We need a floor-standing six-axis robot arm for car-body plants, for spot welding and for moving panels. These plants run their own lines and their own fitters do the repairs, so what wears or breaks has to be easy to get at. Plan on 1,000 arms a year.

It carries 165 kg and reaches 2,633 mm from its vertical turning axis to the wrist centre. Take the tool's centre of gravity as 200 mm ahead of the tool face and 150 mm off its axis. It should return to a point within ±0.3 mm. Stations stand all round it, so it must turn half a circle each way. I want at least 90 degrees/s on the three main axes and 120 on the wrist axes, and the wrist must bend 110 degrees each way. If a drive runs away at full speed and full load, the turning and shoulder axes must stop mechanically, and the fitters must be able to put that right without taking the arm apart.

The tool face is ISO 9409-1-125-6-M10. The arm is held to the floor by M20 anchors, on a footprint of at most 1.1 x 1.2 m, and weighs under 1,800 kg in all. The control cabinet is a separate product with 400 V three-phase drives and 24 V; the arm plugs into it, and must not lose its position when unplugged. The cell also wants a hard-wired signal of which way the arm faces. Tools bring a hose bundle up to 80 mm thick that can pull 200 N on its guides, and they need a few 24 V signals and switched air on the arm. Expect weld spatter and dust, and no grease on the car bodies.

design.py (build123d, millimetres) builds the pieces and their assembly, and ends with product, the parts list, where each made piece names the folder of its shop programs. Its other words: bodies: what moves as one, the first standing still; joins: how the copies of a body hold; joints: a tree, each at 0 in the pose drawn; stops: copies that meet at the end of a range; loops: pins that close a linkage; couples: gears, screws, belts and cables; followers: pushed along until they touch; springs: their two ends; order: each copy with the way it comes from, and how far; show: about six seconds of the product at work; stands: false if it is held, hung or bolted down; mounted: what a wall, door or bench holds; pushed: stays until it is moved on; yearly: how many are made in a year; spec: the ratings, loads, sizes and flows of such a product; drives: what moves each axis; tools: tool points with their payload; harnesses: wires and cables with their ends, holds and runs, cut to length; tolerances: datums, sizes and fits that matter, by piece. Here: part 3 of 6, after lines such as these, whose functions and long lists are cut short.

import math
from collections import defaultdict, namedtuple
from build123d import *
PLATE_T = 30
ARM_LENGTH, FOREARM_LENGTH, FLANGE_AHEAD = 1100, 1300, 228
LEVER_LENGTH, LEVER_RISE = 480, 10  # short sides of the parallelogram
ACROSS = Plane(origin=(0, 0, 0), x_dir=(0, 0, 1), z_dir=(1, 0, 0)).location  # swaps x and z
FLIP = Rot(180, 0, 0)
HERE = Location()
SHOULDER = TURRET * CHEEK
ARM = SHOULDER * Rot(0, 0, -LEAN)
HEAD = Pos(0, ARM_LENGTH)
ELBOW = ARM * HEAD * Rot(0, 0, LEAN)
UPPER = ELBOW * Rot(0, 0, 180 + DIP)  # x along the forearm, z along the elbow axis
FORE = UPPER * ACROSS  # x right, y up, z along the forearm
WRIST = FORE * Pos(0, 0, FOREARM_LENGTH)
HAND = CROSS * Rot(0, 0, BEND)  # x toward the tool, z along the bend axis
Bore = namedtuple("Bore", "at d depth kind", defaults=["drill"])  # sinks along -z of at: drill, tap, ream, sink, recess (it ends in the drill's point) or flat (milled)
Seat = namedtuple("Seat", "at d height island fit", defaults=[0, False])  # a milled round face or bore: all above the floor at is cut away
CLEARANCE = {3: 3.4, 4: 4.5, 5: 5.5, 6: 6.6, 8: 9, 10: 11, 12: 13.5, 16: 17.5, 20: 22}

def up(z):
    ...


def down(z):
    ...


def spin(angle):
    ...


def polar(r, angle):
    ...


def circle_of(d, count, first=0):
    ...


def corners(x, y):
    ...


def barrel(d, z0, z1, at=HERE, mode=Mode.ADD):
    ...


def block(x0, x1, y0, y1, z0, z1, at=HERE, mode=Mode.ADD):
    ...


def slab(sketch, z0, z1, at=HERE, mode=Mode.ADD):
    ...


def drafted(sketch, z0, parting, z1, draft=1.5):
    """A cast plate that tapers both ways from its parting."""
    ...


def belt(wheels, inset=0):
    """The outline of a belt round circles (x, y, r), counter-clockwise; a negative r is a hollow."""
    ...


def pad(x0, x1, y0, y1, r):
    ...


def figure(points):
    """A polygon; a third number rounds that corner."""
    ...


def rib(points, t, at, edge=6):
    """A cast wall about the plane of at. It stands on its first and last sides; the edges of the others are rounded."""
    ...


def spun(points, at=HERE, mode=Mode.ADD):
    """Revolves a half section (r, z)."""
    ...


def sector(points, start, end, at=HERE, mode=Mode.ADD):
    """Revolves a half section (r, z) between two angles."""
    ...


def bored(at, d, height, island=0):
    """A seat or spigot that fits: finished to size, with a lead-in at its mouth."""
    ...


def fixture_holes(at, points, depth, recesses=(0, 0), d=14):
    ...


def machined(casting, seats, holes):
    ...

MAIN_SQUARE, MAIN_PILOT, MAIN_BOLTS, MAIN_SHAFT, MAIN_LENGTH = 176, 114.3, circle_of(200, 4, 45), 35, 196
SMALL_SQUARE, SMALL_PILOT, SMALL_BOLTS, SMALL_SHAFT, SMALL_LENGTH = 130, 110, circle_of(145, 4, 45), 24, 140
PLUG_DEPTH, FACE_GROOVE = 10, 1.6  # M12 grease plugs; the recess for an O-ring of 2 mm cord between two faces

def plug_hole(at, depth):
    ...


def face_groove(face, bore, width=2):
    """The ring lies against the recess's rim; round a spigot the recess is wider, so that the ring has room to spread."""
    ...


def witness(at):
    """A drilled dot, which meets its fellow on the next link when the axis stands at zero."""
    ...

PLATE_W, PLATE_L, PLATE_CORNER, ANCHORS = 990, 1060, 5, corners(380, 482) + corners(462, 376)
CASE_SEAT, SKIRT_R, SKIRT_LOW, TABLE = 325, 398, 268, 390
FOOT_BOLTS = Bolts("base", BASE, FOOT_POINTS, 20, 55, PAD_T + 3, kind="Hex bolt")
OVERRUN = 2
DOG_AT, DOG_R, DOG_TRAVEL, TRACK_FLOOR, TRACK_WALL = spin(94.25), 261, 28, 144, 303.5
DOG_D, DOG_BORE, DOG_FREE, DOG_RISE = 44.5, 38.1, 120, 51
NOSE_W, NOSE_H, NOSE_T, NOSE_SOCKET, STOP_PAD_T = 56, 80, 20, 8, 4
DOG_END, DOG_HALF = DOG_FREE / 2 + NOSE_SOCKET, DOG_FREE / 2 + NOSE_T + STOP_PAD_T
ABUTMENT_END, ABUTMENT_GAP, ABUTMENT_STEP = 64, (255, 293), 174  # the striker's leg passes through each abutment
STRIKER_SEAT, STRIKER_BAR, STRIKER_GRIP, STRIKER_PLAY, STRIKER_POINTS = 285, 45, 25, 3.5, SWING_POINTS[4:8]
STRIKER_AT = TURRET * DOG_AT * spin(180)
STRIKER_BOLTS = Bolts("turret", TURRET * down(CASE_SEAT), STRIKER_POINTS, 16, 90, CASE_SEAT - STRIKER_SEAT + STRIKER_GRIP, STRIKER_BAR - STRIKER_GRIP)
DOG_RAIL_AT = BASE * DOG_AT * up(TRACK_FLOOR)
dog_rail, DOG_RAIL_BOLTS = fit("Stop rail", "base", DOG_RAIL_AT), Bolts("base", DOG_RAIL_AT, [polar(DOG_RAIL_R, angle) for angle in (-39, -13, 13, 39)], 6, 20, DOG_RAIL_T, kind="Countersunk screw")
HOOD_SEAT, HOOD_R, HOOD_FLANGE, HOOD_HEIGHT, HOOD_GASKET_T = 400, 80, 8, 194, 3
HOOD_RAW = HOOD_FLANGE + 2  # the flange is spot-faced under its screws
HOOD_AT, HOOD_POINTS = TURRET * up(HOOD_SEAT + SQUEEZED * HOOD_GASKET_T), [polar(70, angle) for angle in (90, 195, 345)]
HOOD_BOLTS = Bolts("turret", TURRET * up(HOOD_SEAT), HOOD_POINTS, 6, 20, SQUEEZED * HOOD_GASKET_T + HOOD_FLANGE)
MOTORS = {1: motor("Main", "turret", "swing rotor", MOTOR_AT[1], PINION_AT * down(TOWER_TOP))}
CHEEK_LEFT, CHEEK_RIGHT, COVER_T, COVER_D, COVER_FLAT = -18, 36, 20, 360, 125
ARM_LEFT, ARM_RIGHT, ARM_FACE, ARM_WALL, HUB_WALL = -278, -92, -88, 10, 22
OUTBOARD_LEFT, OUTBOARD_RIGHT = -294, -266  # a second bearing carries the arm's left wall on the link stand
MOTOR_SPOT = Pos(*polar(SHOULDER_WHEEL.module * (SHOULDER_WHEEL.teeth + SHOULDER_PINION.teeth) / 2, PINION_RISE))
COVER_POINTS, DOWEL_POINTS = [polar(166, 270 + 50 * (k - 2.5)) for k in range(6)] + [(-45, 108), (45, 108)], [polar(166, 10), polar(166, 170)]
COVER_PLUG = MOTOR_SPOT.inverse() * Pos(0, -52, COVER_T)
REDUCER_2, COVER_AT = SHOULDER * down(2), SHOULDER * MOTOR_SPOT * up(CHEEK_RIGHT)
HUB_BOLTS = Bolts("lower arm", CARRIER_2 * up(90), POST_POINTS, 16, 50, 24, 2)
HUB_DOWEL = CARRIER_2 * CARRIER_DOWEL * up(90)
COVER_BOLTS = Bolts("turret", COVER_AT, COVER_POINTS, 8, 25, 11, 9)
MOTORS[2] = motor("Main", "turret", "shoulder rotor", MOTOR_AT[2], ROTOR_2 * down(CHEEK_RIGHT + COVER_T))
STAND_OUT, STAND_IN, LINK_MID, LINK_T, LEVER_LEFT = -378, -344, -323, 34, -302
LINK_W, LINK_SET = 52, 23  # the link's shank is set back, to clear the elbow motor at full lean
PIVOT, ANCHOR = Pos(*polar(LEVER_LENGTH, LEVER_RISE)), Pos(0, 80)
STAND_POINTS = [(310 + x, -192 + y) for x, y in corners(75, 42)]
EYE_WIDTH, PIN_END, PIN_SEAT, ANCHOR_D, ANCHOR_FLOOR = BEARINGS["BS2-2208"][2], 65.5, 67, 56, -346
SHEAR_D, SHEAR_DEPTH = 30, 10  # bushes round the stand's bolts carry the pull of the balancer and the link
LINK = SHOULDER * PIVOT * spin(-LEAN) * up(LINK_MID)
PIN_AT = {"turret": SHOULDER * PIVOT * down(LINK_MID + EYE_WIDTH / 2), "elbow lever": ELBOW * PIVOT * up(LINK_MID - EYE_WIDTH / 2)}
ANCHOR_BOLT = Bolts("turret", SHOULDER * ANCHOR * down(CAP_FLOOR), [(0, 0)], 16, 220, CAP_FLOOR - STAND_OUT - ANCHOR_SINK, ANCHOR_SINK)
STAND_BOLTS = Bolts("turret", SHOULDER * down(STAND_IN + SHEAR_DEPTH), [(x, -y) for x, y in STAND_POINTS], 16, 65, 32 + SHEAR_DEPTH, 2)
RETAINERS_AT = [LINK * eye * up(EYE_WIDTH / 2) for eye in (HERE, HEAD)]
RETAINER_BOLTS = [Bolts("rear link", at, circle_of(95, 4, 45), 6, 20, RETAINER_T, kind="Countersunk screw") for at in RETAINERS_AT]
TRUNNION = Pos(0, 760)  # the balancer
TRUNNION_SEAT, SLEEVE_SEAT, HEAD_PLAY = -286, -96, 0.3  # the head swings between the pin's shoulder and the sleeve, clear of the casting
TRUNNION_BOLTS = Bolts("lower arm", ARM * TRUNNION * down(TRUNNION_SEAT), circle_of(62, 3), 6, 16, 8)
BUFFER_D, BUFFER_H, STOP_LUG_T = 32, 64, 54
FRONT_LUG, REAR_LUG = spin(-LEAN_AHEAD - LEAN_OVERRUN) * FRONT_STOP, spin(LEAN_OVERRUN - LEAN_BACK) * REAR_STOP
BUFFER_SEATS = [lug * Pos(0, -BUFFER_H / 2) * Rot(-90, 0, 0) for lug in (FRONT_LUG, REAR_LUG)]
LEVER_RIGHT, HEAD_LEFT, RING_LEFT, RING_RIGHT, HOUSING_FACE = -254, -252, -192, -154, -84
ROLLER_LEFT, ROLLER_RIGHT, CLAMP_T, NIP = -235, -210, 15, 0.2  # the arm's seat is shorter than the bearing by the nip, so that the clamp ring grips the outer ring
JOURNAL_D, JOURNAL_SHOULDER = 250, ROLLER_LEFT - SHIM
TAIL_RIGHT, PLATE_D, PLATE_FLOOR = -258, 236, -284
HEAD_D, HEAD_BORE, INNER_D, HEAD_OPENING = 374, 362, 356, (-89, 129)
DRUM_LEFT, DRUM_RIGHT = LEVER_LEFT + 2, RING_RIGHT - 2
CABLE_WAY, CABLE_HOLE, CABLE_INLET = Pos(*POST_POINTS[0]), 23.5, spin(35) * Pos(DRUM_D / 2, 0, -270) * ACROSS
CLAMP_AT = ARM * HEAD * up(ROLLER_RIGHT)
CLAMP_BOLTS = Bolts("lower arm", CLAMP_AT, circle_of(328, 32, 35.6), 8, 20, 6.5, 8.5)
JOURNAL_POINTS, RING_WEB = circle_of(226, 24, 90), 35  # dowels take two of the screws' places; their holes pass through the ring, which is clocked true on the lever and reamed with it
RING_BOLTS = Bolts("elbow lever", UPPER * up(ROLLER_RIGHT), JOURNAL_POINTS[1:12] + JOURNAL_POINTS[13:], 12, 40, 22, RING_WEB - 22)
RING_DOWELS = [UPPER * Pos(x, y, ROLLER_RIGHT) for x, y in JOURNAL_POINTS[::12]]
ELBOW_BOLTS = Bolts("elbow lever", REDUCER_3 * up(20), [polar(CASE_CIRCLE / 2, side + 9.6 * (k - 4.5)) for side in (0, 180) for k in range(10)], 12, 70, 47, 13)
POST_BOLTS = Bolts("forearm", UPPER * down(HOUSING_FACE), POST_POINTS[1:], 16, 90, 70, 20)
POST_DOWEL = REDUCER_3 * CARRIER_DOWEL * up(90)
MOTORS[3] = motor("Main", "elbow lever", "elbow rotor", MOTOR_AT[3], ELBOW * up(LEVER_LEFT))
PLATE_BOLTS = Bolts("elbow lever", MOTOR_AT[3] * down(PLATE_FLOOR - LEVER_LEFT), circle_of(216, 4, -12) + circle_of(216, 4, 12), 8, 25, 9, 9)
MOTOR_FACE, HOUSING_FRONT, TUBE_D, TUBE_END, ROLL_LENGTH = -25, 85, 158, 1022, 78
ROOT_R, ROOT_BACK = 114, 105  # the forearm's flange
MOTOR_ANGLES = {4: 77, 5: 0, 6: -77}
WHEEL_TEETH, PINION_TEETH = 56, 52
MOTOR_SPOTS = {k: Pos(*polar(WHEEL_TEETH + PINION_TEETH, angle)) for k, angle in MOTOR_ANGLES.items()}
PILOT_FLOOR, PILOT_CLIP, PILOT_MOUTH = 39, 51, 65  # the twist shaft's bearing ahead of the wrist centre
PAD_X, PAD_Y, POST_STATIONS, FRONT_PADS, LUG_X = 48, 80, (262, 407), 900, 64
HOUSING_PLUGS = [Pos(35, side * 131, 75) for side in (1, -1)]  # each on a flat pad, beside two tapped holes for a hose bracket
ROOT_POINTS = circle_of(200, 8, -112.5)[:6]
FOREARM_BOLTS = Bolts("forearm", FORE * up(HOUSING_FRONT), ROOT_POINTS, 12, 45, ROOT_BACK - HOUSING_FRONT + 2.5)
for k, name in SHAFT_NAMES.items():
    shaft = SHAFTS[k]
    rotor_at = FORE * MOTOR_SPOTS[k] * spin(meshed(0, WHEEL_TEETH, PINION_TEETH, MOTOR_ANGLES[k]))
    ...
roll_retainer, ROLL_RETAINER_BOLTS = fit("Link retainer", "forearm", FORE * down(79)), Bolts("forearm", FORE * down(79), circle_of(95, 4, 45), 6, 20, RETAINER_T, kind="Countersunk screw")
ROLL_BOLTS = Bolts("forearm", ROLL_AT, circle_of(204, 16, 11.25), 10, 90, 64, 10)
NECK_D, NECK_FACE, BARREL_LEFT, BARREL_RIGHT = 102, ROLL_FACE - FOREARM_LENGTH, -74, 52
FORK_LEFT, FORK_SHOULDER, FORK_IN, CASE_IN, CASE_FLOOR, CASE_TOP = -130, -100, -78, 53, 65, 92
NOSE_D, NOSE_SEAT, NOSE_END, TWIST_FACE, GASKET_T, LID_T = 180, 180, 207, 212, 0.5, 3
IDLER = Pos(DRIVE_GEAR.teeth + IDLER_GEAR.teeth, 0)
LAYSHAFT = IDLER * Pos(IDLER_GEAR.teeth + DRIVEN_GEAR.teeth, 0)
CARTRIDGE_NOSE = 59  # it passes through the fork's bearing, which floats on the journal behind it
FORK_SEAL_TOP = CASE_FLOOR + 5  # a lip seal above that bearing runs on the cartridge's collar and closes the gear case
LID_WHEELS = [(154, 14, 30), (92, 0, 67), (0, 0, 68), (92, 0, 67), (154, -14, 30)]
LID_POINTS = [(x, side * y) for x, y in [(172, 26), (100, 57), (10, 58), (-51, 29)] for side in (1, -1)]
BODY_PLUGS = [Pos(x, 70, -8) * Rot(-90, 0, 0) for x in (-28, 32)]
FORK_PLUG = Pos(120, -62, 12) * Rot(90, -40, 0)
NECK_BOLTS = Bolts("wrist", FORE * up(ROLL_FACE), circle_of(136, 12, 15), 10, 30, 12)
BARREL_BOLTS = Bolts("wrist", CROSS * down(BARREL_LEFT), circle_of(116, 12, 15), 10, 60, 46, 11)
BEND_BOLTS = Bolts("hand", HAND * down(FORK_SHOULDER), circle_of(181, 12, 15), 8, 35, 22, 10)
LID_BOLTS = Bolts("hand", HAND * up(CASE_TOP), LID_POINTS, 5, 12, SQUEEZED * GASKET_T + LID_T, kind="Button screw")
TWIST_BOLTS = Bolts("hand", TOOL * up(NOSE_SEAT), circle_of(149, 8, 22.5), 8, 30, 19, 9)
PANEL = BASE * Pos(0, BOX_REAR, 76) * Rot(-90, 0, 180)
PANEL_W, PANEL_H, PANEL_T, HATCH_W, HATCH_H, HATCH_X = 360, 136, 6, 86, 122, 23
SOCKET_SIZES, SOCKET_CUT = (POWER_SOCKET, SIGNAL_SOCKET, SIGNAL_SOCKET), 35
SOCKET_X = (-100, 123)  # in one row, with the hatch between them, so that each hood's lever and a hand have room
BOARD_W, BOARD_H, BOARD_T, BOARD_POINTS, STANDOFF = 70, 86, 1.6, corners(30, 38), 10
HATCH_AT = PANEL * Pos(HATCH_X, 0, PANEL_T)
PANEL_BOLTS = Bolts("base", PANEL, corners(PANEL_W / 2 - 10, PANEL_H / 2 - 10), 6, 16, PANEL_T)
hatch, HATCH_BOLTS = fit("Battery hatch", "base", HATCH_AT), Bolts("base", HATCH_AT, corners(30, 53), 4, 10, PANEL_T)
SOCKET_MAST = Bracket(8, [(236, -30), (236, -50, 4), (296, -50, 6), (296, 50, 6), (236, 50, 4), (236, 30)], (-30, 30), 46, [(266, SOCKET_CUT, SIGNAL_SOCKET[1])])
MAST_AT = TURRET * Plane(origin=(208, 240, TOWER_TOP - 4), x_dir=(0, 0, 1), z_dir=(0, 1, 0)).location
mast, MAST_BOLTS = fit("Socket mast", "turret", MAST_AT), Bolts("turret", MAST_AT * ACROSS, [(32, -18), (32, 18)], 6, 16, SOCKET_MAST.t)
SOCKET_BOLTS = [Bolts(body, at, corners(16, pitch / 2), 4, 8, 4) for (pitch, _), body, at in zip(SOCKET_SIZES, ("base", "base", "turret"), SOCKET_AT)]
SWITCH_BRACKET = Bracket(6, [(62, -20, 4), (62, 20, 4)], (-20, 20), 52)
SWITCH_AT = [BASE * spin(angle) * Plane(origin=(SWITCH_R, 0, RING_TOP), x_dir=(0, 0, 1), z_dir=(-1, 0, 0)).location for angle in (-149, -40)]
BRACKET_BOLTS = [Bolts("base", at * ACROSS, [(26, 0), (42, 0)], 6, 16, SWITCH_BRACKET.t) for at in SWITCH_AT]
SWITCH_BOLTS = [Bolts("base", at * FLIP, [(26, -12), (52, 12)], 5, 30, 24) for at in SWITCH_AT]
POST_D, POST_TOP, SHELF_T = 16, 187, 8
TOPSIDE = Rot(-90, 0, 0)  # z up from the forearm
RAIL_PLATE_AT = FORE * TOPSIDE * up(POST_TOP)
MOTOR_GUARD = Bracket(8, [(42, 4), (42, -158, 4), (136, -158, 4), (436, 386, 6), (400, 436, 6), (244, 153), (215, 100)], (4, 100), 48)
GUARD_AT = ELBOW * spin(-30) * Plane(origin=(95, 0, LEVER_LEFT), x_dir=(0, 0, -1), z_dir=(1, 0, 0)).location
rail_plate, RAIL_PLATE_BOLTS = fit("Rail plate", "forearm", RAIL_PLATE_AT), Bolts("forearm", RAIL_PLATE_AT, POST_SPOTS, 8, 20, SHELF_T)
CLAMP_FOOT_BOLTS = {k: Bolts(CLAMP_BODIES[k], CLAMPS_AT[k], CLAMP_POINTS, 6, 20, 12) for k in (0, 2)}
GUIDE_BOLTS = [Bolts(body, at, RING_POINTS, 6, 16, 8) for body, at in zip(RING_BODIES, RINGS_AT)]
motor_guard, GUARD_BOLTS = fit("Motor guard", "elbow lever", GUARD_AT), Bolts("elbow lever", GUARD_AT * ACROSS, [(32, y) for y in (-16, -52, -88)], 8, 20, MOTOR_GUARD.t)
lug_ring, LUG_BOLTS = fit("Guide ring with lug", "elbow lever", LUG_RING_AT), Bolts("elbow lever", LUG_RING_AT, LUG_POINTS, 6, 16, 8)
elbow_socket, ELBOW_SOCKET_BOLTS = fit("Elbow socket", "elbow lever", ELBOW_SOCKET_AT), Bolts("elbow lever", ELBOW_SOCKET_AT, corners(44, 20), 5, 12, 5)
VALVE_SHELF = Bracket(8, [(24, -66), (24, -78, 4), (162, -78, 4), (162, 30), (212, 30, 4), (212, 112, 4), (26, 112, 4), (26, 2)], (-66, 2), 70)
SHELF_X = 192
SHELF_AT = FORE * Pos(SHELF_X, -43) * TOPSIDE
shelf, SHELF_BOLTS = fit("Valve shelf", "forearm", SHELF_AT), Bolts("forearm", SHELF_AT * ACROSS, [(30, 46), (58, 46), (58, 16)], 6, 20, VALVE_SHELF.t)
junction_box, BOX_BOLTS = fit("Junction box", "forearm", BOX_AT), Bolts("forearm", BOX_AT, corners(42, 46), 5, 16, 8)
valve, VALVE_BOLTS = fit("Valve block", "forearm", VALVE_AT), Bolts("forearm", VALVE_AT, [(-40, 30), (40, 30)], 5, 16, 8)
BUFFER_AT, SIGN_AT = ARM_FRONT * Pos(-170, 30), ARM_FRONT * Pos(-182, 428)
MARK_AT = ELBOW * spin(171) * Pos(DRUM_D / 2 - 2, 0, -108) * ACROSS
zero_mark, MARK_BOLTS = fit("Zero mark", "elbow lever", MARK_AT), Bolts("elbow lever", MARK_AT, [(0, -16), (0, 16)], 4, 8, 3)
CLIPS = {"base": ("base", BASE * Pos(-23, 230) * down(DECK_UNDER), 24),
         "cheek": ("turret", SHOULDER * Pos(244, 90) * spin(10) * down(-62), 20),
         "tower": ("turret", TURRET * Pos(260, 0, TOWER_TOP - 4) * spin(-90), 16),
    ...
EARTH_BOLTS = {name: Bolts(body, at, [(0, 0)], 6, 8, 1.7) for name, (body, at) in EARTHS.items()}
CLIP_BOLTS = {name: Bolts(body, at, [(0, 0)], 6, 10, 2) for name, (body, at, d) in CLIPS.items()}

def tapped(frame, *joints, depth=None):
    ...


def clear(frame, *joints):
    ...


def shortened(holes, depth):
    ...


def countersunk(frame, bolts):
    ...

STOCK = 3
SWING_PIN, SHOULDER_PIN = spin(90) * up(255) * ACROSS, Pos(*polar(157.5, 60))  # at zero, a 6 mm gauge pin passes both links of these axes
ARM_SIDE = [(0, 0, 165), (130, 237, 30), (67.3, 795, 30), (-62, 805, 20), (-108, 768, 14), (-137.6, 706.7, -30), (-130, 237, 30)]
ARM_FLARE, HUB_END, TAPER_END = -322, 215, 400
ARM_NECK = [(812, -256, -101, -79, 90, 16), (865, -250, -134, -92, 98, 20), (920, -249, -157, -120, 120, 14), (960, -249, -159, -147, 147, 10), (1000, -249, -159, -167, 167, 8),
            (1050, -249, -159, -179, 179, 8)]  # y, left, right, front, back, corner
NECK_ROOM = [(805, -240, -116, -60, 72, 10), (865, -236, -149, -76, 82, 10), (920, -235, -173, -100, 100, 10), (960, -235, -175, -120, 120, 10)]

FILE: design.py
def lower_arm_core():
    """The room inside the arm: its walls grow from 10 mm to 22 round the hub, and pass unbroken behind the pocket in the front."""
    outline = [(0, 0, 165 - HUB_WALL)] + [(x, y, r - (14 if y < TAPER_END else ARM_WALL)) for x, y, r in ARM_SIDE[1:]]
    left, right = ARM_LEFT + ARM_WALL, ARM_RIGHT - ARM_WALL
    with BuildPart() as core:
        slab(belt(outline), left, right)
        slab(figure([(OUTBOARD_RIGHT, -200), (ARM_RIGHT - HUB_WALL, -200), (ARM_RIGHT - HUB_WALL, HUB_END), (right + 1, TAPER_END), (right + 1, 900), (left - 1, 900), (left - 1, TAPER_END),
                     (OUTBOARD_RIGHT, HUB_END)]), -200, 200, Plane.ZY.location, Mode.INTERSECT)
        slab(figure([(-170, -120), (-126, -120), (-126, 66, 60), (-170, 190)]), ARM_LEFT, ARM_RIGHT, mode=Mode.SUBTRACT)
        slab(pad(OUTBOARD_RIGHT, ARM_RIGHT - HUB_WALL, -84, 84, 14), -180, -60, Plane.ZX.location)  # the balancer goes in from below
    return core.part


def lower_arm_casting():
    with BuildPart() as piece:
        slab(belt(ARM_SIDE), ARM_LEFT, ARM_RIGHT)
        fillet(piece.faces().filter_by(Plane.XY).edges(), 9)
        with BuildPart():  # the flare round the trunnion
            slab(figure([(ARM_LEFT + 12, 650), (ARM_LEFT + 12, 830), (ARM_FLARE + 16, 830), (ARM_FLARE, 772, 6)]), -140, 140, Plane.ZY.location)
            slab(belt(ARM_SIDE, 0.5), ARM_FLARE, ARM_RIGHT, mode=Mode.INTERSECT)
        loft([Plane.ZX.offset(y) * pad(*sizes) for y, *sizes in ARM_NECK])
        outside, bore = HEAD_D / 2, HEAD_BORE / 2
        spun([(0, DRUM_LEFT), (outside, DRUM_LEFT, 3), (outside, DRUM_RIGHT, 1.5), (0, DRUM_RIGHT)], HEAD)
        spun([(0, DRUM_LEFT), (bore, DRUM_LEFT), (bore, HEAD_LEFT + 1), (bore - 6, HEAD_LEFT + 1), (bore - 8, HEAD_LEFT - STOCK), (148, HEAD_LEFT - STOCK), (148, ROLLER_LEFT + STOCK),
              (152, ROLLER_LEFT + STOCK), (152, ROLLER_RIGHT + STOCK), (bore, ROLLER_RIGHT + STOCK, 4), (bore, DRUM_RIGHT), (0, DRUM_RIGHT)], HEAD, Mode.SUBTRACT)
        sector([(bore - 1, DRUM_LEFT), (outside + 1, DRUM_LEFT), (outside + 1, HEAD_LEFT + 1), (bore - 1, HEAD_LEFT + 1)], *HEAD_OPENING, HEAD, Mode.SUBTRACT)
        barrel(296, -100, ARM_FACE + 3)
        barrel(329, OUTBOARD_LEFT - STOCK, OUTBOARD_RIGHT)
        seat = -BUFFER_H / 2  # stop lugs
        slab(figure([(-24, seat, 10), (-78, 14, 60), (-106, 76), (-170, -140), (12, -74, 12), (21, seat, 2)]), -STOP_LUG_T / 2, STOP_LUG_T / 2, FRONT_LUG)
        slab(figure([(-24, seat, 10), (-150, 0), (-24, -262), (22, -64, 30), (22, seat, 2)]), -STOP_LUG_T / 2, STOP_LUG_T / 2, REAR_LUG)
        add(lower_arm_core(), mode=Mode.SUBTRACT)
        slab(pad(-246, -174, -140, 42, 10), 142, 180, Plane.ZY.location, Mode.SUBTRACT)
        with BuildPart(mode=Mode.SUBTRACT):  # the flare is cored out
            slab(figure([(ARM_LEFT + 14, 680), (ARM_LEFT + 14, 812), (ARM_FLARE + 24, 812, 4), (ARM_FLARE + 13, 772, 6)]), -140, 140, Plane.ZY.location)
            slab(belt(ARM_SIDE, ARM_WALL + 2), ARM_FLARE, ARM_RIGHT, mode=Mode.INTERSECT)
            slab(pad(-50, 90, -50, 70, 45), ARM_FLARE, ARM_RIGHT, TRUNNION, Mode.SUBTRACT)
        barrel(294, ARM_FLARE, OUTBOARD_RIGHT, mode=Mode.SUBTRACT)
        barrel(84, -112, -100, TRUNNION)
        barrel(84, -290, -266, TRUNNION)
        barrel(74, ARM_FLARE, TRUNNION_SEAT - STOCK, TRUNNION, Mode.SUBTRACT)
        with BuildPart(mode=Mode.SUBTRACT):
            loft([Plane.ZX.offset(y) * pad(*sizes) for y, *sizes in NECK_ROOM])
            barrel(HEAD_D + 4, DRUM_LEFT, ARM_RIGHT, HEAD, Mode.SUBTRACT)
    return piece.part


LOWER_ARM_SEATS = [bored(up(ARM_FACE), 270, 3), face_groove(up(ARM_FACE), 80), Seat(HEAD * up(ROLLER_RIGHT - NIP), 350, 17), bored(HEAD * up(ROLLER_LEFT), 310, 25 - NIP),
                   Seat(TRUNNION * up(SLEEVE_SEAT), 56, 5), bored(TRUNNION * up(-113), 45.03, 17), Seat(HEAD * down(HEAD_LEFT), INNER_D, 4),
                   Seat(TRUNNION * down(TRUNNION_SEAT), 80, 37), bored(TRUNNION * down(-265), 45.03, 21), Seat(down(OUTBOARD_LEFT), 334, 4), bored(down(OUTBOARD_RIGHT + 2), 300.05, 30)]
LOWER_ARM_FIXTURE = (fixture_holes(up(ARM_RIGHT), [(-100, 160), (100, 160)], HUB_WALL + 1) + fixture_holes(down(ARM_LEFT), [(-100, -160), (100, -160)], 13)
                     + fixture_holes(HEAD * up(ROLLER_RIGHT + STOCK), [polar(165.5, angle) for angle in (30, 120, 154, 266)], 48, (10, 10), 18))  # away from where the neck loads the seat
LOWER_ARM_HOLES = (clear(ARM, HUB_BOLTS) + tapped(ARM, CLAMP_BOLTS, TRUNNION_BOLTS) + [Bore(BUFFER_AT, 8, 15, "tap")] + [Bore(at, 8, 20, "tap") for at in BUFFER_SEATS]
                   + [Bore(ARM.inverse() * HUB_DOWEL * FLIP, 10, 10, "ream"), Bore(SHOULDER_PIN * down(OUTBOARD_LEFT), 6, 10, "ream")]
                   + tapped(ARM, CLAMP_FOOT_BOLTS[2], EARTH_BOLTS["arm"], *[CLIP_BOLTS[name] for name in ("hub", "low", "high")], depth=15))


def make_lower_arm():
    return machined(lower_arm_casting(), LOWER_ARM_SEATS, LOWER_ARM_FIXTURE + LOWER_ARM_HOLES)


STAND_PARTING, HUB_RISE, HUB_R = -362, 62, 127
# The stand's outer face swells from the hub's rim. Rows: z, how far the nose lies behind the axis, its radius, and how far the other edges are drawn in.
STAND_SKIN = [(STAND_OUT, 68, 100, 10), (-373, 46, 109, 5), (-366, 27, 116, 1.5), (-357, 12, 121, 0), (STAND_IN - 2, 3, 123, 1)]
HUB_DISH = [(0, -356), (HUB_R, -356, 7), (HUB_R, -343, 5), (76, -343, 24), (76, -302), (0, -302)]


def link_stand_casting():
    u, v, _ = PIVOT.position
    with BuildPart() as piece:
        loft([up(z) * belt([(x, HUB_RISE, r), (230, -234, 42 - edge), (390, -234, 42 - edge), (u, v, 56 - edge)]) for z, x, r, edge in STAND_SKIN])
        spun(HUB_DISH, Pos(0, HUB_RISE))
        spun([(0, -310), (90, -310), (128, -302), (128, OUTBOARD_LEFT + STOCK), (123, OUTBOARD_LEFT + STOCK), (123, OUTBOARD_RIGHT + STOCK), (0, OUTBOARD_RIGHT + STOCK)])  # journal
        slab(belt([(-48, -40, 38), (48, -40, 38)]), -290, -250, mode=Mode.SUBTRACT)
        slab(belt([(10, 10, 14), (168, -196, 14)]), -350, -308)  # ribs
        slab(belt([(20, 30, 14), (410, -76, 14)]), -350, -308)
        for at, low in [(PIVOT, STAND_OUT - STOCK), *[(Pos(*p), -370) for p in STAND_POINTS]]:
            spun([(0, low), (30, low), (38, STAND_PARTING), (38, STAND_IN - 3), (30, STAND_IN + STOCK), (0, STAND_IN + STOCK)], at)
        barrel(ANCHOR_D - 2 * STOCK, ANCHOR_FLOOR - 1, -250, ANCHOR, Mode.SUBTRACT)
    return piece.part


LINK_STAND_SEATS = [Seat(up(OUTBOARD_RIGHT), 250, 4), bored(up(OUTBOARD_LEFT), 278, OUTBOARD_RIGHT - OUTBOARD_LEFT, 240), bored(ANCHOR * up(ANCHOR_FLOOR), ANCHOR_D, OUTBOARD_RIGHT - ANCHOR_FLOOR),
                    *[Seat(at * up(STAND_IN), 72, 4) for at in (PIVOT, *[Pos(*p) for p in STAND_POINTS])],
                    *[bored(Pos(x, y, STAND_IN - SHEAR_DEPTH), SHEAR_D, SHEAR_DEPTH) for x, y in STAND_POINTS],
                    bored(PIVOT * up(STAND_OUT), 40, STAND_IN - STAND_OUT), Seat(SHOULDER.inverse() * PIN_AT["turret"] * up(PIN_SEAT), 54, 6)]
LINK_STAND_FIXTURE = fixture_holes(up(STAND_IN - 2), [(150, 110), (170, -90), (430, -20)], 32)
LINK_STAND_HOLES = clear(SHOULDER, STAND_BOLTS) + tapped(SHOULDER, GUIDE_BOLTS[2]) + [Bore(SHOULDER_PIN * down(STAND_OUT), 6, 32, "ream")]
LINK_STAND_HOLES += shortened(clear(SHOULDER, ANCHOR_BOLT), ANCHOR_FLOOR - STAND_OUT)


def make_link_stand():
    return machined(link_stand_casting(), LINK_STAND_SEATS, LINK_STAND_FIXTURE + LINK_STAND_HOLES)


def rear_link_casting():
    with BuildPart() as piece:
        back, front = [[(LINK_SET + side * (LINK_W / 2 + 100), y, -100) for y in (125, ARM_LENGTH - 125)[::side]] for side in (1, -1)]
        drafted(belt([(0, 0, 56), *back, (0, ARM_LENGTH, 56), *front]), -LINK_T / 2, 0, LINK_T / 2)
        for at in (HERE, HEAD):
            spun([(0, -18), (35, -18), (34, 0), (35, 18), (0, 18)], at, Mode.SUBTRACT)
    return piece.part


REAR_LINK_SEATS = [seat for at in (HERE, HEAD) for seat in (Seat(at * up(EYE_WIDTH / 2), 116, 4), bored(at * up(-EYE_WIDTH / 2), 80, EYE_WIDTH))]
REAR_LINK_HOLES = tapped(LINK, *RETAINER_BOLTS)
REAR_LINK_FIXTURE = fixture_holes(up(LINK_T / 2), [(LINK_SET, y) for y in (85, ARM_LENGTH / 2, ARM_LENGTH - 85)], LINK_T)


def make_rear_link():
    return machined(rear_link_casting(), REAR_LINK_SEATS, REAR_LINK_FIXTURE + REAR_LINK_HOLES)


def elbow_lever_casting():
    tail = [(110, -8, 62), (308, -58, -60), (LEVER_LENGTH, 0, 38), (325, 48, 58), (187, 87, -30), (122, 57, 40)]  # coved into the drum, and cranked to clear the lower arm at full lean
    with BuildPart() as piece:
        slab(belt(tail), LEVER_LEFT + 2, TAIL_RIGHT, spin(LEVER_RISE))
        fillet(piece.faces().filter_by(Plane.XY).edges(), 4)
        barrel(64, LEVER_LEFT - STOCK, -290, PIVOT)
        barrel(22, -28, 0, ELBOW.inverse() * CLIPS["lever"][1])
        slab(pad(-20, 15.5, -26, 19, 6), -12, 0, CABLE_INLET)
        spun([(0, LEVER_LEFT - STOCK), (INNER_D / 2 - 5, LEVER_LEFT - STOCK), (INNER_D / 2 - 0.5, LEVER_LEFT + 2), (INNER_D / 2, LEVER_RIGHT), (136, LEVER_RIGHT, 2), (133, ROLLER_RIGHT + STOCK), (0, ROLLER_RIGHT + STOCK)])
        spun([(0, -310), (PLATE_D / 2 - STOCK, -310), (PLATE_D / 2 - STOCK, PLATE_FLOOR - STOCK), (98, PLATE_FLOOR - STOCK), (100, -200), (0, -200)], mode=Mode.SUBTRACT)  # cable chamber
    return piece.part

ELBOW_LEVER_SEATS = [Seat(up(ROLLER_RIGHT), 272, 4), bored(up(JOURNAL_SHOULDER), 292, ROLLER_RIGHT - JOURNAL_SHOULDER, JOURNAL_D), Seat(ELBOW.inverse() * PIN_AT["elbow lever"] * up(PIN_SEAT), 54, 13),
                     Seat(down(LEVER_LEFT), 370, 4), bored(down(PLATE_FLOOR), PLATE_D, PLATE_FLOOR - LEVER_LEFT), Seat(PIVOT * down(LEVER_LEFT), 68, 4), bored(PIVOT * down(LEVER_LEFT + 33), 40, 33)]
ELBOW_LEVER_FIXTURE = fixture_holes(up(LEVER_RIGHT), [polar(162, a) for a in (100, 185, 270)], 51, (0, 10), 18) + fixture_holes(up(TAIL_RIGHT), [polar(400, LEVER_RISE + 2)], 42)
ELBOW_LEVER_HOLES = (tapped(ELBOW, RING_BOLTS, PLATE_BOLTS, GUARD_BOLTS, CLIP_BOLTS["lever"])
                     + [Bore(CABLE_INLET, CABLE_HOLE, 90, "ream"), Bore(CABLE_INLET, 25, 14, "tap")] + [Bore(ELBOW.inverse() * at, 10, 10, "ream") for at in RING_DOWELS])


def make_elbow_lever():
    return machined(elbow_lever_casting(), ELBOW_LEVER_SEATS, ELBOW_LEVER_FIXTURE + ELBOW_LEVER_HOLES)


def elbow_ring_casting():
    with BuildPart() as piece:
        spun([(101, ROLLER_RIGHT - STOCK), (132, ROLLER_RIGHT - STOCK), (134, RING_LEFT, 2), (INNER_D / 2 - 0.5, RING_LEFT, 2), (INNER_D / 2, RING_RIGHT + STOCK), (147, RING_RIGHT + STOCK),
              (146, -172, 2), (101, -172), (100, RING_LEFT)])
    return piece.part


ELBOW_RING_SEATS = [Seat(up(RING_RIGHT), 370, 4), bored(up(ROLLER_RIGHT + RING_WEB), 300, 21), Seat(down(ROLLER_RIGHT), 272, 4)]
ELBOW_RING_FIXTURE = fixture_holes(up(RING_RIGHT + STOCK), [polar(166, angle) for angle in (-124, -56, 56, 124)], 41, (9, 0))
ELBOW_RING_HOLES = clear(UPPER, RING_BOLTS) + tapped(UPPER, ELBOW_BOLTS) + [Bore(UPPER.inverse() * at * up(RING_WEB), 10.02, RING_WEB, "ream") for at in RING_DOWELS]


def make_elbow_ring():
    return machined(elbow_ring_casting(), ELBOW_RING_SEATS, ELBOW_RING_FIXTURE + ELBOW_RING_HOLES)


# One skin flows over the three pinions into the forearm's seat. Rows: z, each lobe's distance from the axis and its radius, and the radius of the hollows between the lobes.
HOUSING_SKIN = [(-10, 108, 66, 28), (16, 108, 66.5, 30), (40, 107, 67, 34), (56, 102, 67, 44), (66, 90, 67, 70), (72, 68, 67, 110), (77, 42, 67, 150)]
HOUSING_RIB, RIB_ANGLE, RIB_T = [(110, -12), (151, -12), (149, 6, 16), (128, 56, 24), (110, 72)], 41, 14


def housing_section(distance, r, hollow):
    half = math.radians(MOTOR_ANGLES[4] / 2)
    away = distance * math.cos(half) + math.sqrt((r + hollow + 0.2) ** 2 - (distance * math.sin(half)) ** 2)
    wheels = [(*polar(away, k * MOTOR_ANGLES[4] / 2), -hollow) if k % 2 else (*polar(distance, k * MOTOR_ANGLES[4] / 2), r) for k in range(-2, 3)]
    return belt(wheels + [(-44, side * (distance - 14), 32) for side in (1, -1)])


def motor_flange_outline():
    """It runs round the outer bolts of the three motors."""
    (x, y), ear = polar(WHEEL_TEETH + PINION_TEETH, MOTOR_ANGLES[4]), 74
    half = [(x + ear - 4, y - 4, 24), (x, y + ear, 18), (x - ear, y, 18)]
    return belt([(u, -v, r) for u, v, r in half[::-1]] + [(WHEEL_TEETH + PINION_TEETH + ear - 4, 0, 20)] + half)


def elbow_housing_casting():
    rear = MOTOR_FACE - STOCK
    with BuildPart() as piece:
        slab(motor_flange_outline(), MOTOR_FACE + 0.5, -7)
        fillet(piece.edges().group_by(Axis.Z)[-1], 2.5)
        loft([up(z) * housing_section(*sizes) for z, *sizes in HOUSING_SKIN])
        spun([(0, rear + 5), (96, rear + 5), (96, 26, 20), (ROOT_R + 1, 48, 8), (ROOT_R + 1, HOUSING_FRONT + STOCK), (0, HOUSING_FRONT + STOCK)])
        for spot in MOTOR_SPOTS.values():
            slab(pad(-65, 65, -65, 65, 22), rear, -12, spot * spin(45))
        for side in (1, -1):
            add(rib(HOUSING_RIB, RIB_T, spin(side * RIB_ANGLE) * Plane.XZ.location))
        with BuildPart():  # flange for the elbow reducer
            barrel(282, HOUSING_FACE - STOCK, -62, ACROSS)
            block(-100, 0, -150, 150, HOUSING_FRONT - 1, 150, mode=Mode.SUBTRACT)
        block(-120, HOUSING_FACE - STOCK, -120, 120, -40, 100, mode=Mode.SUBTRACT)
        slab(pad(-82, -54, -36, 14, 6), 110, 196, TOPSIDE)  # lug for an optional elbow stop
        loft([ACROSS * up(x) * pad(-12, z, -y, y + 4, r) for x, z, y, r in ((132, 65, 50, 20), (166, 63, 35, 12), (SHELF_X, 62, 30, 8))])  # boss for the valve shelf
        barrel(40, rear, -10)
        for at in HOUSING_PLUGS:
            slab(pad(-39, 15, -18, 18, 5), -15, 0, at)
        spun([(0, -8), (61, -8, 3), (61, 62), (58, 66), (58, 100), (0, 100)], mode=Mode.SUBTRACT)
        for spot in MOTOR_SPOTS.values():
            spun([(0, -40), (52, -40), (52, -12), (57, -7), (57, 60, 12), (0, 60)], spot, Mode.SUBTRACT)
        for angle in MOTOR_ANGLES.values():  # wide, round-cornered windows leave the webs between the rooms blunt
            slab(pad(-9, 59, -35, 35, 14), 30, 90, spin(angle) * ACROSS, Mode.SUBTRACT)
    return piece.part


ELBOW_HOUSING_SEATS = [Seat(up(HOUSING_FRONT), 2 * ROOT_R + 6, 4), Seat(up(HOUSING_FRONT - FACE_GROOVE), 127.8, FACE_GROOVE), bored(up(60), 122.5, 25 - FACE_GROOVE),
                       bored(up(-20), 26, 12), bored(ACROSS * down(HOUSING_FACE), 270, 3), face_groove(ACROSS * down(HOUSING_FACE), 80),
                       *[seat for spot in MOTOR_SPOTS.values() for seat in (Seat(spot * down(MOTOR_FACE), 168, 4), bored(spot * down(-6), SMALL_PILOT, 19))]]
ELBOW_HOUSING_FIXTURE = fixture_holes(up(HOUSING_FRONT + STOCK), [(-51, 52), (-51, -52)], 114.5, (9, 0))
ELBOW_HOUSING_HOLES = (tapped(FORE, FOREARM_BOLTS, SHELF_BOLTS, POST_BOLTS) + tapped(FORE, *[MOTORS[k][2] for k in MOTOR_SPOTS], depth=18)
                       + [Bore(at, 16, 15, "tap") for at in HOUSING_PLUGS] + [Bore(at * Pos(-29, y), 6, 9, "tap") for at in HOUSING_PLUGS for y in (-8, 8)] + [Bore(Pos(-68, 196, 11) * TOPSIDE, 8, 16, "tap")]
                       + [Bore(ACROSS * CABLE_WAY * up(-62), 25, 22, "tap"), Bore(FORE.inverse() * POST_DOWEL * FLIP, 10, 10, "ream")])


def make_elbow_housing():
    return machined(elbow_housing_casting(), ELBOW_HOUSING_SEATS, ELBOW_HOUSING_FIXTURE + ELBOW_HOUSING_HOLES)


def forearm_casting():
    r = TUBE_D / 2
    with BuildPart() as piece:
        spun([(0, 76), (64, 76), (65, 82), (ROOT_R, 82), (ROOT_R, ROOT_BACK + 2), (r + 0.5, ROOT_BACK + 2, 7), (r, 335), (r, 972, 12), (110, 984, 6), (113, TUBE_END + STOCK), (0, TUBE_END + STOCK)])
        block(-120, HOUSING_FACE + 2, -100, 100, 70, 110, mode=Mode.SUBTRACT)
        for x in (-PAD_X, PAD_X):
            for z in (*POST_STATIONS, FRONT_PADS):
                spun([(0, 35), (18, 35), (12, PAD_Y, 2), (0, PAD_Y)], Pos(x, 0, z) * TOPSIDE)
        for z in POST_STATIONS:
            slab(pad(z - 15, z + 15, 30, PAD_Y + 2, 4), 30, LUG_X, ACROSS)
        spun([(0, 70), (37, 70), (37, 92), (33, 92), (33, 111), (42, 111, 2), (56, 104, 4), (r - 9, 104, 6), (r - 9, TUBE_END + 8), (0, TUBE_END + 8)], mode=Mode.SUBTRACT)
        for angle in (54, 126):  # ribs inside feed the front pads from the flange
            slab(figure([(r - 7, FRONT_PADS - 24), (r - 19, FRONT_PADS + 22, 20), (r - 21, TUBE_END - 30, 10), (r - 7, TUBE_END - 10)]), -12, 12, spin(angle) * Plane.XZ.location)
    return piece.part


FOREARM_SEATS = [Seat(down(79), 134, 4), bored(down(HOUSING_FRONT), 2 * ROOT_R + 6, 6, 122.32), bored(down(95), 80, 16), bored(down(108), 72, 13), Seat(up(TUBE_END), 230, 4), bored(up(TUBE_END - 6), 170, 6)]
FOREARM_BACK_FACE = [Seat(Pos(1.27 * x, 1.27 * y, ROOT_BACK), 80, 6) for x, y in ROOT_POINTS]  # the bolts' seats run out to the rim
FOREARM_FIXTURE = [hole for at, depth in ((up(TUBE_END + STOCK), 50), (down(82), 26)) for hole in fixture_holes(at, [polar(96, a) for a in (-135, 0, 135)], depth, (9, 0), 17)]
FOREARM_HOLES = (FOREARM_BOLTS.from_face(FORE, ROOT_BACK - HOUSING_FRONT) + tapped(FORE, ROLL_BOLTS, ROLL_RETAINER_BOLTS) + [witness(spin(159) * Pos(TUBE_D / 2, 0, 186) * ACROSS)]
                 + [Bore(Pos(x, PAD_Y, z) * TOPSIDE, 8, 19, "tap") for x in (-PAD_X, PAD_X) for z in (*POST_STATIONS, FRONT_PADS)]
                 + [Bore(Pos(LUG_X, -72, z + side) * ACROSS, 6, 14, "tap") for side in (-7, 7) for z in POST_STATIONS])


def make_forearm():
    return machined(forearm_casting(), FOREARM_SEATS + FOREARM_BACK_FACE, FOREARM_FIXTURE + FOREARM_HOLES)


def wrist_body_casting():
    with BuildPart() as piece:
        spun([(0, NECK_FACE - STOCK), (84, NECK_FACE - STOCK), (84, NECK_FACE + 15, 2), (NECK_D / 2 + 1, NECK_FACE + 15, 5), (NECK_D / 2 - 2, -20), (0, -20)])
        spun([(0, BARREL_LEFT - STOCK), (84, BARREL_LEFT - STOCK), (84, -62, 4), (76, -52, 6), (64, -48, 6), (64, BARREL_RIGHT + STOCK, 4), (0, BARREL_RIGHT + STOCK)], ACROSS)
        for at in BODY_PLUGS:
            barrel(22, -20, 0, at)
        slab(pad(-13, 13, 78, 108, 3), 40, 54, TOPSIDE)  # zero pad
        spun([(0, -90), (37, -90), (37, -42), (52, -38, 4), (52, 40, 4), (27, 40), (27, 60), (0, 60)], ACROSS, Mode.SUBTRACT)
        spun([(0, NECK_FACE - 5), (37, NECK_FACE - 5), (37, NECK_FACE + 100), (41, NECK_FACE + 102), (41, -30), (0, -30)], mode=Mode.SUBTRACT)
        spun([(16, PILOT_FLOOR - 4), (26, PILOT_FLOOR - 4), (30, 56), (28, PILOT_MOUTH + STOCK), (16, PILOT_MOUTH + STOCK)])
    return piece.part


WRIST_BODY_SEATS = [Seat(down(NECK_FACE), 176, 4), face_groove(down(NECK_FACE), 80, 2.7), bored(down(NECK_FACE + 94), 80.04, 94 - FACE_GROOVE), Seat(down(NECK_FACE + 102), 77, 8),
                    Seat(ACROSS * down(BARREL_LEFT), 172, 4), face_groove(ACROSS * down(BARREL_LEFT), 80, 2.7), bored(ACROSS * down(-40), 80, 34 - FACE_GROOVE),
                    Seat(ACROSS * up(BARREL_RIGHT), 132, 4), Seat(ACROSS * up(BARREL_RIGHT - 3), 132, 3, 70), bored(ACROSS * up(39), CARTRIDGE_NOSE, 13),
                    Seat(up(PILOT_MOUTH), 62, 4), bored(up(PILOT_FLOOR), 42, PILOT_MOUTH - PILOT_FLOOR), Seat(up(PILOT_FLOOR - 5), 36, 5)]
WRIST_BODY_GROOVE = [Seat(up(PILOT_CLIP), 44.5, 1.85)]
WRIST_BODY_BACK_FACE = [Seat(up(NECK_FACE + 12), 176, 6, 117)]
WRIST_BODY_FIXTURE = fixture_holes(ACROSS * down(BARREL_LEFT - STOCK), [polar(77, a) for a in (-130, -50, 130)], 27) + fixture_holes(down(NECK_FACE - STOCK), [polar(68, a) for a in (-15, 15)], 18)
WRIST_BODY_HOLES = NECK_BOLTS.from_face(WRIST, 12) + tapped(WRIST, BARREL_BOLTS) + [plug_hole(at, 22) for at in BODY_PLUGS]
WRIST_BODY_HOLES += [witness(Pos(0, 84, NECK_FACE + 5) * TOPSIDE), witness(Pos(BARREL_LEFT + 4, 84) * TOPSIDE), witness(ACROSS * spin(-61) * Pos(64, 0, 14) * ACROSS)]
WRIST_BODY_HOLES += [Bore(Pos(x, y) * down(NECK_FACE), 6, 12, "tap") for x, y in circle_of(136, 2, 150)]  # for jacking screws
WRIST_BODY_HOLES += [Bore(ACROSS * Pos(*polar(72, angle), -49), 5, 11, "tap") for angle in (-110, -90, -70)]  # for hose clips


def make_wrist_body():
    return machined(wrist_body_casting(), WRIST_BODY_SEATS + WRIST_BODY_BACK_FACE + WRIST_BODY_GROOVE, WRIST_BODY_FIXTURE + WRIST_BODY_HOLES)


FORK_WEB = [(44, 58, -118, 62, 20), (92, 67, -126, 64, 36), (130, 78, -117, 72, 62), (164, 88, -96, 86, 85), (182, 80, -82, 80, 78)]  # x, half height, left, right, corner
BEND_RANGE, FORK_WALL = 130, 13


def fork_web(wall=0):
    """The body that flows from both cheeks into the nose, or the room in it. It is scooped for the wrist's barrel, and for its neck at both ends of the range."""
    with BuildPart() as web:
        loft([Plane.YZ.offset(x) * pad(wall - y, y - wall, z0 + wall, z1 - wall, r - wall) for x, y, z0, z1, r in FORK_WEB])
        spun([(0, -140), (88 + wall, -140), (88 + wall, -56 + wall / 2, 10), (76 + wall, -42 + wall / 2, 10), (76 + wall, CASE_IN), (0, CASE_IN)], mode=Mode.SUBTRACT)
        for side in (1, -1):
            barrel(NECK_D + 13 + 2 * wall, 0, 220, spin(side * (180 - BEND_RANGE)) * ACROSS, Mode.SUBTRACT)
        if wall:
            block(90, 158, -90, 90, -94, 36, mode=Mode.INTERSECT)
    return web.part


def wrist_fork_casting():
    reach = LAYSHAFT.position.X
    with BuildPart() as piece:
        spun([(0, FORK_LEFT - STOCK), (108, FORK_LEFT - STOCK), (108, FORK_IN, 8), (0, FORK_IN)])
        add(fork_web())
        spun([(0, 100), (28, 100), (42, 118, 10), (NOSE_D / 2 + 1.5, 153, 8), (NOSE_D / 2 + 1.5, 167), (NOSE_D / 2, 169), (NOSE_D / 2, NOSE_END + STOCK), (0, NOSE_END + STOCK)], ACROSS)
        with BuildPart() as case:
            slab(belt(LID_WHEELS), CASE_IN, CASE_TOP + STOCK)
            fillet(case.edges().group_by(Axis.Z)[0], 6)
        add(fork_web(FORK_WALL), mode=Mode.SUBTRACT)
        barrel(30, -20, -4, FORK_PLUG)
        spun([(0, 0), (12, 0), (18, 10), (0, 10)], FORK_PLUG, Mode.SUBTRACT)
        slab(belt([(0, 0, 48), (reach, 0, 42)]), CASE_FLOOR + 2, 100, mode=Mode.SUBTRACT)
        barrel(100, CASE_FLOOR, FORK_SEAL_TOP + 2)  # boss for the seal
        spun([(0, -140), (98, -140), (98, -103), (77, -103), (77, -70), (0, -70)], mode=Mode.SUBTRACT)
        barrel(70, 50, CASE_TOP, mode=Mode.SUBTRACT)
        spun([(0, -92), (28, -92, 10), (31.5, -32), (31.5, 39), (27, 39), (27, 70), (0, 70)], LAYSHAFT, Mode.SUBTRACT)
        spun([(0, reach), (31, reach), (33, 162), (60, 168), (60, 183), (82, 183), (82, 220), (0, 220)], ACROSS, Mode.SUBTRACT)
    return piece.part


WRIST_FORK_SEATS = [Seat(down(FORK_LEFT), 220, 4), Seat(down(FORK_SHOULDER), 202, 30), bored(down(FORK_IN + 1), 160, 23),
                    *[Seat(at * up(CASE_TOP), 160, 4) for at in (HERE, IDLER, LAYSHAFT)], Seat(up(FORK_SEAL_TOP), 92, 3), Seat(IDLER * up(FORK_SEAL_TOP), 56, 3),
                    bored(up(55), 78, FORK_SEAL_TOP - 55), Seat(up(CASE_IN - 1), 74, 3), Seat(IDLER * up(CASE_FLOOR), 44, 6), Seat(LAYSHAFT * up(CASE_FLOOR), 72, 3),
                    bored(LAYSHAFT * up(38), CARTRIDGE_NOSE, 27), Seat(LAYSHAFT * up(54), 60.2, 11), Seat(ACROSS * up(NOSE_END), 184, 4), Seat(ACROSS * up(NOSE_SEAT), 170, NOSE_END - NOSE_SEAT), bored(ACROSS * up(167), 126, 13)]
WRIST_FORK_FIXTURE = fixture_holes(down(FORK_SHOULDER - STOCK), [polar(89.5, a) for a in (60, 120, 180, 240, 300)], 25, (9, 0))
WRIST_FORK_HOLES = tapped(HAND, BEND_BOLTS, depth=FORK_IN - FORK_SHOULDER) + tapped(HAND, LID_BOLTS, TWIST_BOLTS)
WRIST_FORK_HOLES += [Bore(IDLER * up(CASE_FLOOR), 16, 12, "ream"), plug_hole(FORK_PLUG, 20)]
WRIST_FORK_HOLES += [witness(Pos(0, -90, FORK_IN)), witness(Pos(NOSE_END - 5, NOSE_D / 2) * TOPSIDE)]
WRIST_FORK_HOLES += [Bore(at * ACROSS, 5, 8, "tap") for at in (*[spin(a) * Pos(108, 0, -93) for a in (-150, -75)], *[ACROSS * spin(a) * Pos(NOSE_D / 2, 0, 175) for a in (90, 135)])]  # for hose clips


def make_wrist_fork():
    return machined(wrist_fork_casting(), WRIST_FORK_SEATS, WRIST_FORK_FIXTURE + WRIST_FORK_HOLES)


def swing_striker_casting():
    (inner, outer), low, apart = ABUTMENT_GAP, STRIKER_SEAT - STRIKER_BAR, DOG_TRAVEL - OVERRUN
    inner, outer, toe = inner + STRIKER_PLAY, outer - STRIKER_PLAY, ABUTMENT_STEP + STRIKER_PLAY
    with BuildPart() as piece:
        sector([(inner, toe, 3), (outer, toe, 3), (outer, low - 6), (outer + 5, low), (inner - 5, low), (inner, low - 6)], -apart, apart)
        for side in (1, -1):  # the leg's faces lie flat against the ends of the dog
            block(0, 400, -DOG_HALF, DOG_HALF, 100, 300, spin(side * apart), Mode.SUBTRACT)
        sector([(234, low, 3), (298, low, 3), (298, STRIKER_SEAT - 2, 3), (234, STRIKER_SEAT - 2, 3)], -40, 40)
        block(191, 289, -200, 200, 100, 300, mode=Mode.INTERSECT)  # flats for the vises
        for at in STRIKER_PADS:
            barrel(46, -4, STOCK, at)
    return piece.part


STRIKER_PADS = [STRIKER_AT.inverse() * spot * down(CASE_SEAT - STRIKER_SEAT) for spot in STRIKER_BOLTS.spots]
STRIKER_SEATS, STRIKER_HOLES = [seat for at in STRIKER_PADS for seat in (Seat(at, 50, 4), bored(at * up(-SHEAR_DEPTH), SHEAR_D, SHEAR_DEPTH))], shortened(clear(STRIKER_AT, STRIKER_BOLTS), STRIKER_BAR)


def make_swing_striker():
    return machined(swing_striker_casting(), STRIKER_SEATS, STRIKER_HOLES)


def hood_outline():
    """Two flats clear the turret's cheek and tower."""
    with BuildSketch() as outline:
        Circle(HOOD_R)
        add(figure([(-100, -62), (77, -62), (77, 100), (-100, 100)]), mode=Mode.INTERSECT)
    return outline.sketch


def cable_hood_casting():
    with BuildPart() as piece:
        slab(hood_outline(), 0, HOOD_RAW)
        spun([(0, 2), (61, 2), (61, HOOD_RAW), (55, HOOD_RAW, 4), (29, 66, 20), (28, HOOD_HEIGHT, 5), (0, HOOD_HEIGHT)])
        spun([(0, 0), (52, 0), (23.5, 64, 24), (22.5, HOOD_HEIGHT - 12, 4), (0, HOOD_HEIGHT - 12)], mode=Mode.SUBTRACT)
    return piece.part


HOOD_HOLES = [Bore(Pos(x, y, HOOD_RAW), 15, HOOD_RAW - HOOD_FLANGE, "flat") for x, y in HOOD_POINTS] + shortened(clear(HOOD_AT, HOOD_BOLTS), HOOD_FLANGE) + [Bore(up(HOOD_HEIGHT), 32, 12, "tap")]


def make_cable_hood():
    return machined(cable_hood_casting(), [], HOOD_HOLES)


# ================================================================ plates and sheet
FLOOR_FIXTURE = fixture_holes(up(PLATE_T), corners(250, 250), PLATE_T)
FLOOR_HOLES = FLOOR_FIXTURE + tapped(HERE, FOOT_BOLTS, depth=PLATE_T) + [Bore(Pos(x, y, PLATE_T), d, depth, kind) for x, y in ANCHORS for d, depth, kind in ((46, 10, "flat"), (22, PLATE_T, "drill"))]
COVER_SEATS = [bored(down(COVER_T + 0.5), MAIN_PILOT, COVER_T + 0.5), bored(MOTOR_SPOT.inverse() * down(12), 42.04, 12), Seat(MOTOR_SPOT.inverse() * down(14), 34, 2)]
COVER_MOUTH = [bored(up(COVER_T - 2), MAIN_PILOT, 2)]
COVER_FIXTURE = fixture_holes(up(COVER_T), [(-80, 30), (80, -10), (0, 80)], COVER_T)
COVER_HOLES = (COVER_FIXTURE + clear(COVER_AT, COVER_BOLTS) + tapped(COVER_AT, MOTORS[2][2], depth=COVER_T) + [plug_hole(COVER_PLUG, COVER_T)]
               + [Bore(Pos(x, y, COVER_T), 10.02, COVER_T, "ream") for x, y in DOWEL_POINTS])
CLAMP_RING_FIXTURE = fixture_holes(up(CLAMP_T), circle_of(322, 4, 30), CLAMP_T)
CLAMP_RING_HOLES, RETAINER_HOLES = CLAMP_RING_FIXTURE + clear(CLAMP_AT, CLAMP_BOLTS), countersunk(RETAINERS_AT[0], RETAINER_BOLTS[0])
NOSE_SEATS, DOG_RAIL_HOLES = [Seat(down(NOSE_SOCKET), DOG_D + 0.15, NOSE_SOCKET)], countersunk(DOG_RAIL_AT, DOG_RAIL_BOLTS)
PANEL_HOLES = clear(PANEL, PANEL_BOLTS) + tapped(PANEL, EARTH_BOLTS["plate"], HATCH_BOLTS, *SOCKET_BOLTS[:2], depth=PANEL_T)
CELL_Y, CELL_PEGS = 23, [(-23.25, 6), (23.25, -6)]  # an AA holder and its two pegs
BOARD_HOLES = [Bore(Pos(x, y, BOARD_T), 3.2, BOARD_T) for x, y in BOARD_POINTS] + [Bore(Pos(x, CELL_Y + y, BOARD_T), 2.65, BOARD_T) for x, y in CELL_PEGS]
HATCH_HOLES = clear(HATCH_AT, HATCH_BOLTS) + [Bore(Pos(x, y, PANEL_T), 3, PANEL_T, "tap") for x, y in BOARD_POINTS]
LID_HOLES = [Bore(Pos(x, y, LID_T), CLEARANCE[5], LID_T) for x, y in LID_POINTS]
RAIL_PLATE_HOLES = clear(RAIL_PLATE_AT, RAIL_PLATE_BOLTS) + tapped(RAIL_PLATE_AT, CLAMP_FOOT_BOLTS[0], depth=SHELF_T)
SWITCH_BRACKET_HOLES = clear(SWITCH_AT[0], BRACKET_BOLTS[0]) + tapped(SWITCH_AT[0], SWITCH_BOLTS[0], depth=SWITCH_BRACKET.t)
MAST_HOLES = clear(MAST_AT, MAST_BOLTS) + tapped(MAST_AT, SOCKET_BOLTS[2], depth=SOCKET_MAST.t)
GUARD_HOLES = clear(GUARD_AT, GUARD_BOLTS) + tapped(GUARD_AT, LUG_BOLTS, ELBOW_SOCKET_BOLTS, depth=MOTOR_GUARD.t)
SHELF_HOLES = clear(SHELF_AT, SHELF_BOLTS) + tapped(SHELF_AT, BOX_BOLTS, VALVE_BOLTS, depth=VALVE_SHELF.t)
MARK_HOLES, MARK_TICK = clear(MARK_AT, MARK_BOLTS), (-2, 12)


def disc(d, bore=0):
    with BuildSketch() as outline:
        Circle(d / 2)
        if bore:
            Circle(bore / 2, mode=Mode.SUBTRACT)
    return outline.sketch


def floor_outline():
    return pad(-PLATE_W / 2, PLATE_W / 2, -PLATE_L / 2, PLATE_L / 2, PLATE_CORNER)


def cover_outline():
    with BuildSketch() as outline:
        Circle(COVER_D / 2)
        with Locations((0, COVER_FLAT)):
            Rectangle(COVER_D, COVER_D, align=(Align.CENTER, Align.MIN), mode=Mode.SUBTRACT)
        fillet(outline.vertices().group_by(Axis.Y)[-1], 6)
    return outline.sketch

def panel_outline():
    with BuildSketch() as outline:
        RectangleRounded(PANEL_W, PANEL_H, 6)
        for x, (_, length) in zip(SOCKET_X, SOCKET_SIZES):
            with Locations((x, 0)):
                RectangleRounded(length, SOCKET_CUT, 3, mode=Mode.SUBTRACT)
        with Locations((HATCH_X, 0)):
            RectangleRounded(BOARD_W + 4, BOARD_H + 4, 3, mode=Mode.SUBTRACT)
    return outline.sketch


def rail_plate_outline():
    return pad(-64, 64, -POST_STATIONS[1] - 14, -POST_STATIONS[0] + 14, 5)


def clamp_ring_outline():
    return disc(349, 296)


def retainer_outline():
    return disc(112, 73)


def hatch_outline():
    return pad(-HATCH_W / 2, HATCH_W / 2, -HATCH_H / 2, HATCH_H / 2, 6)
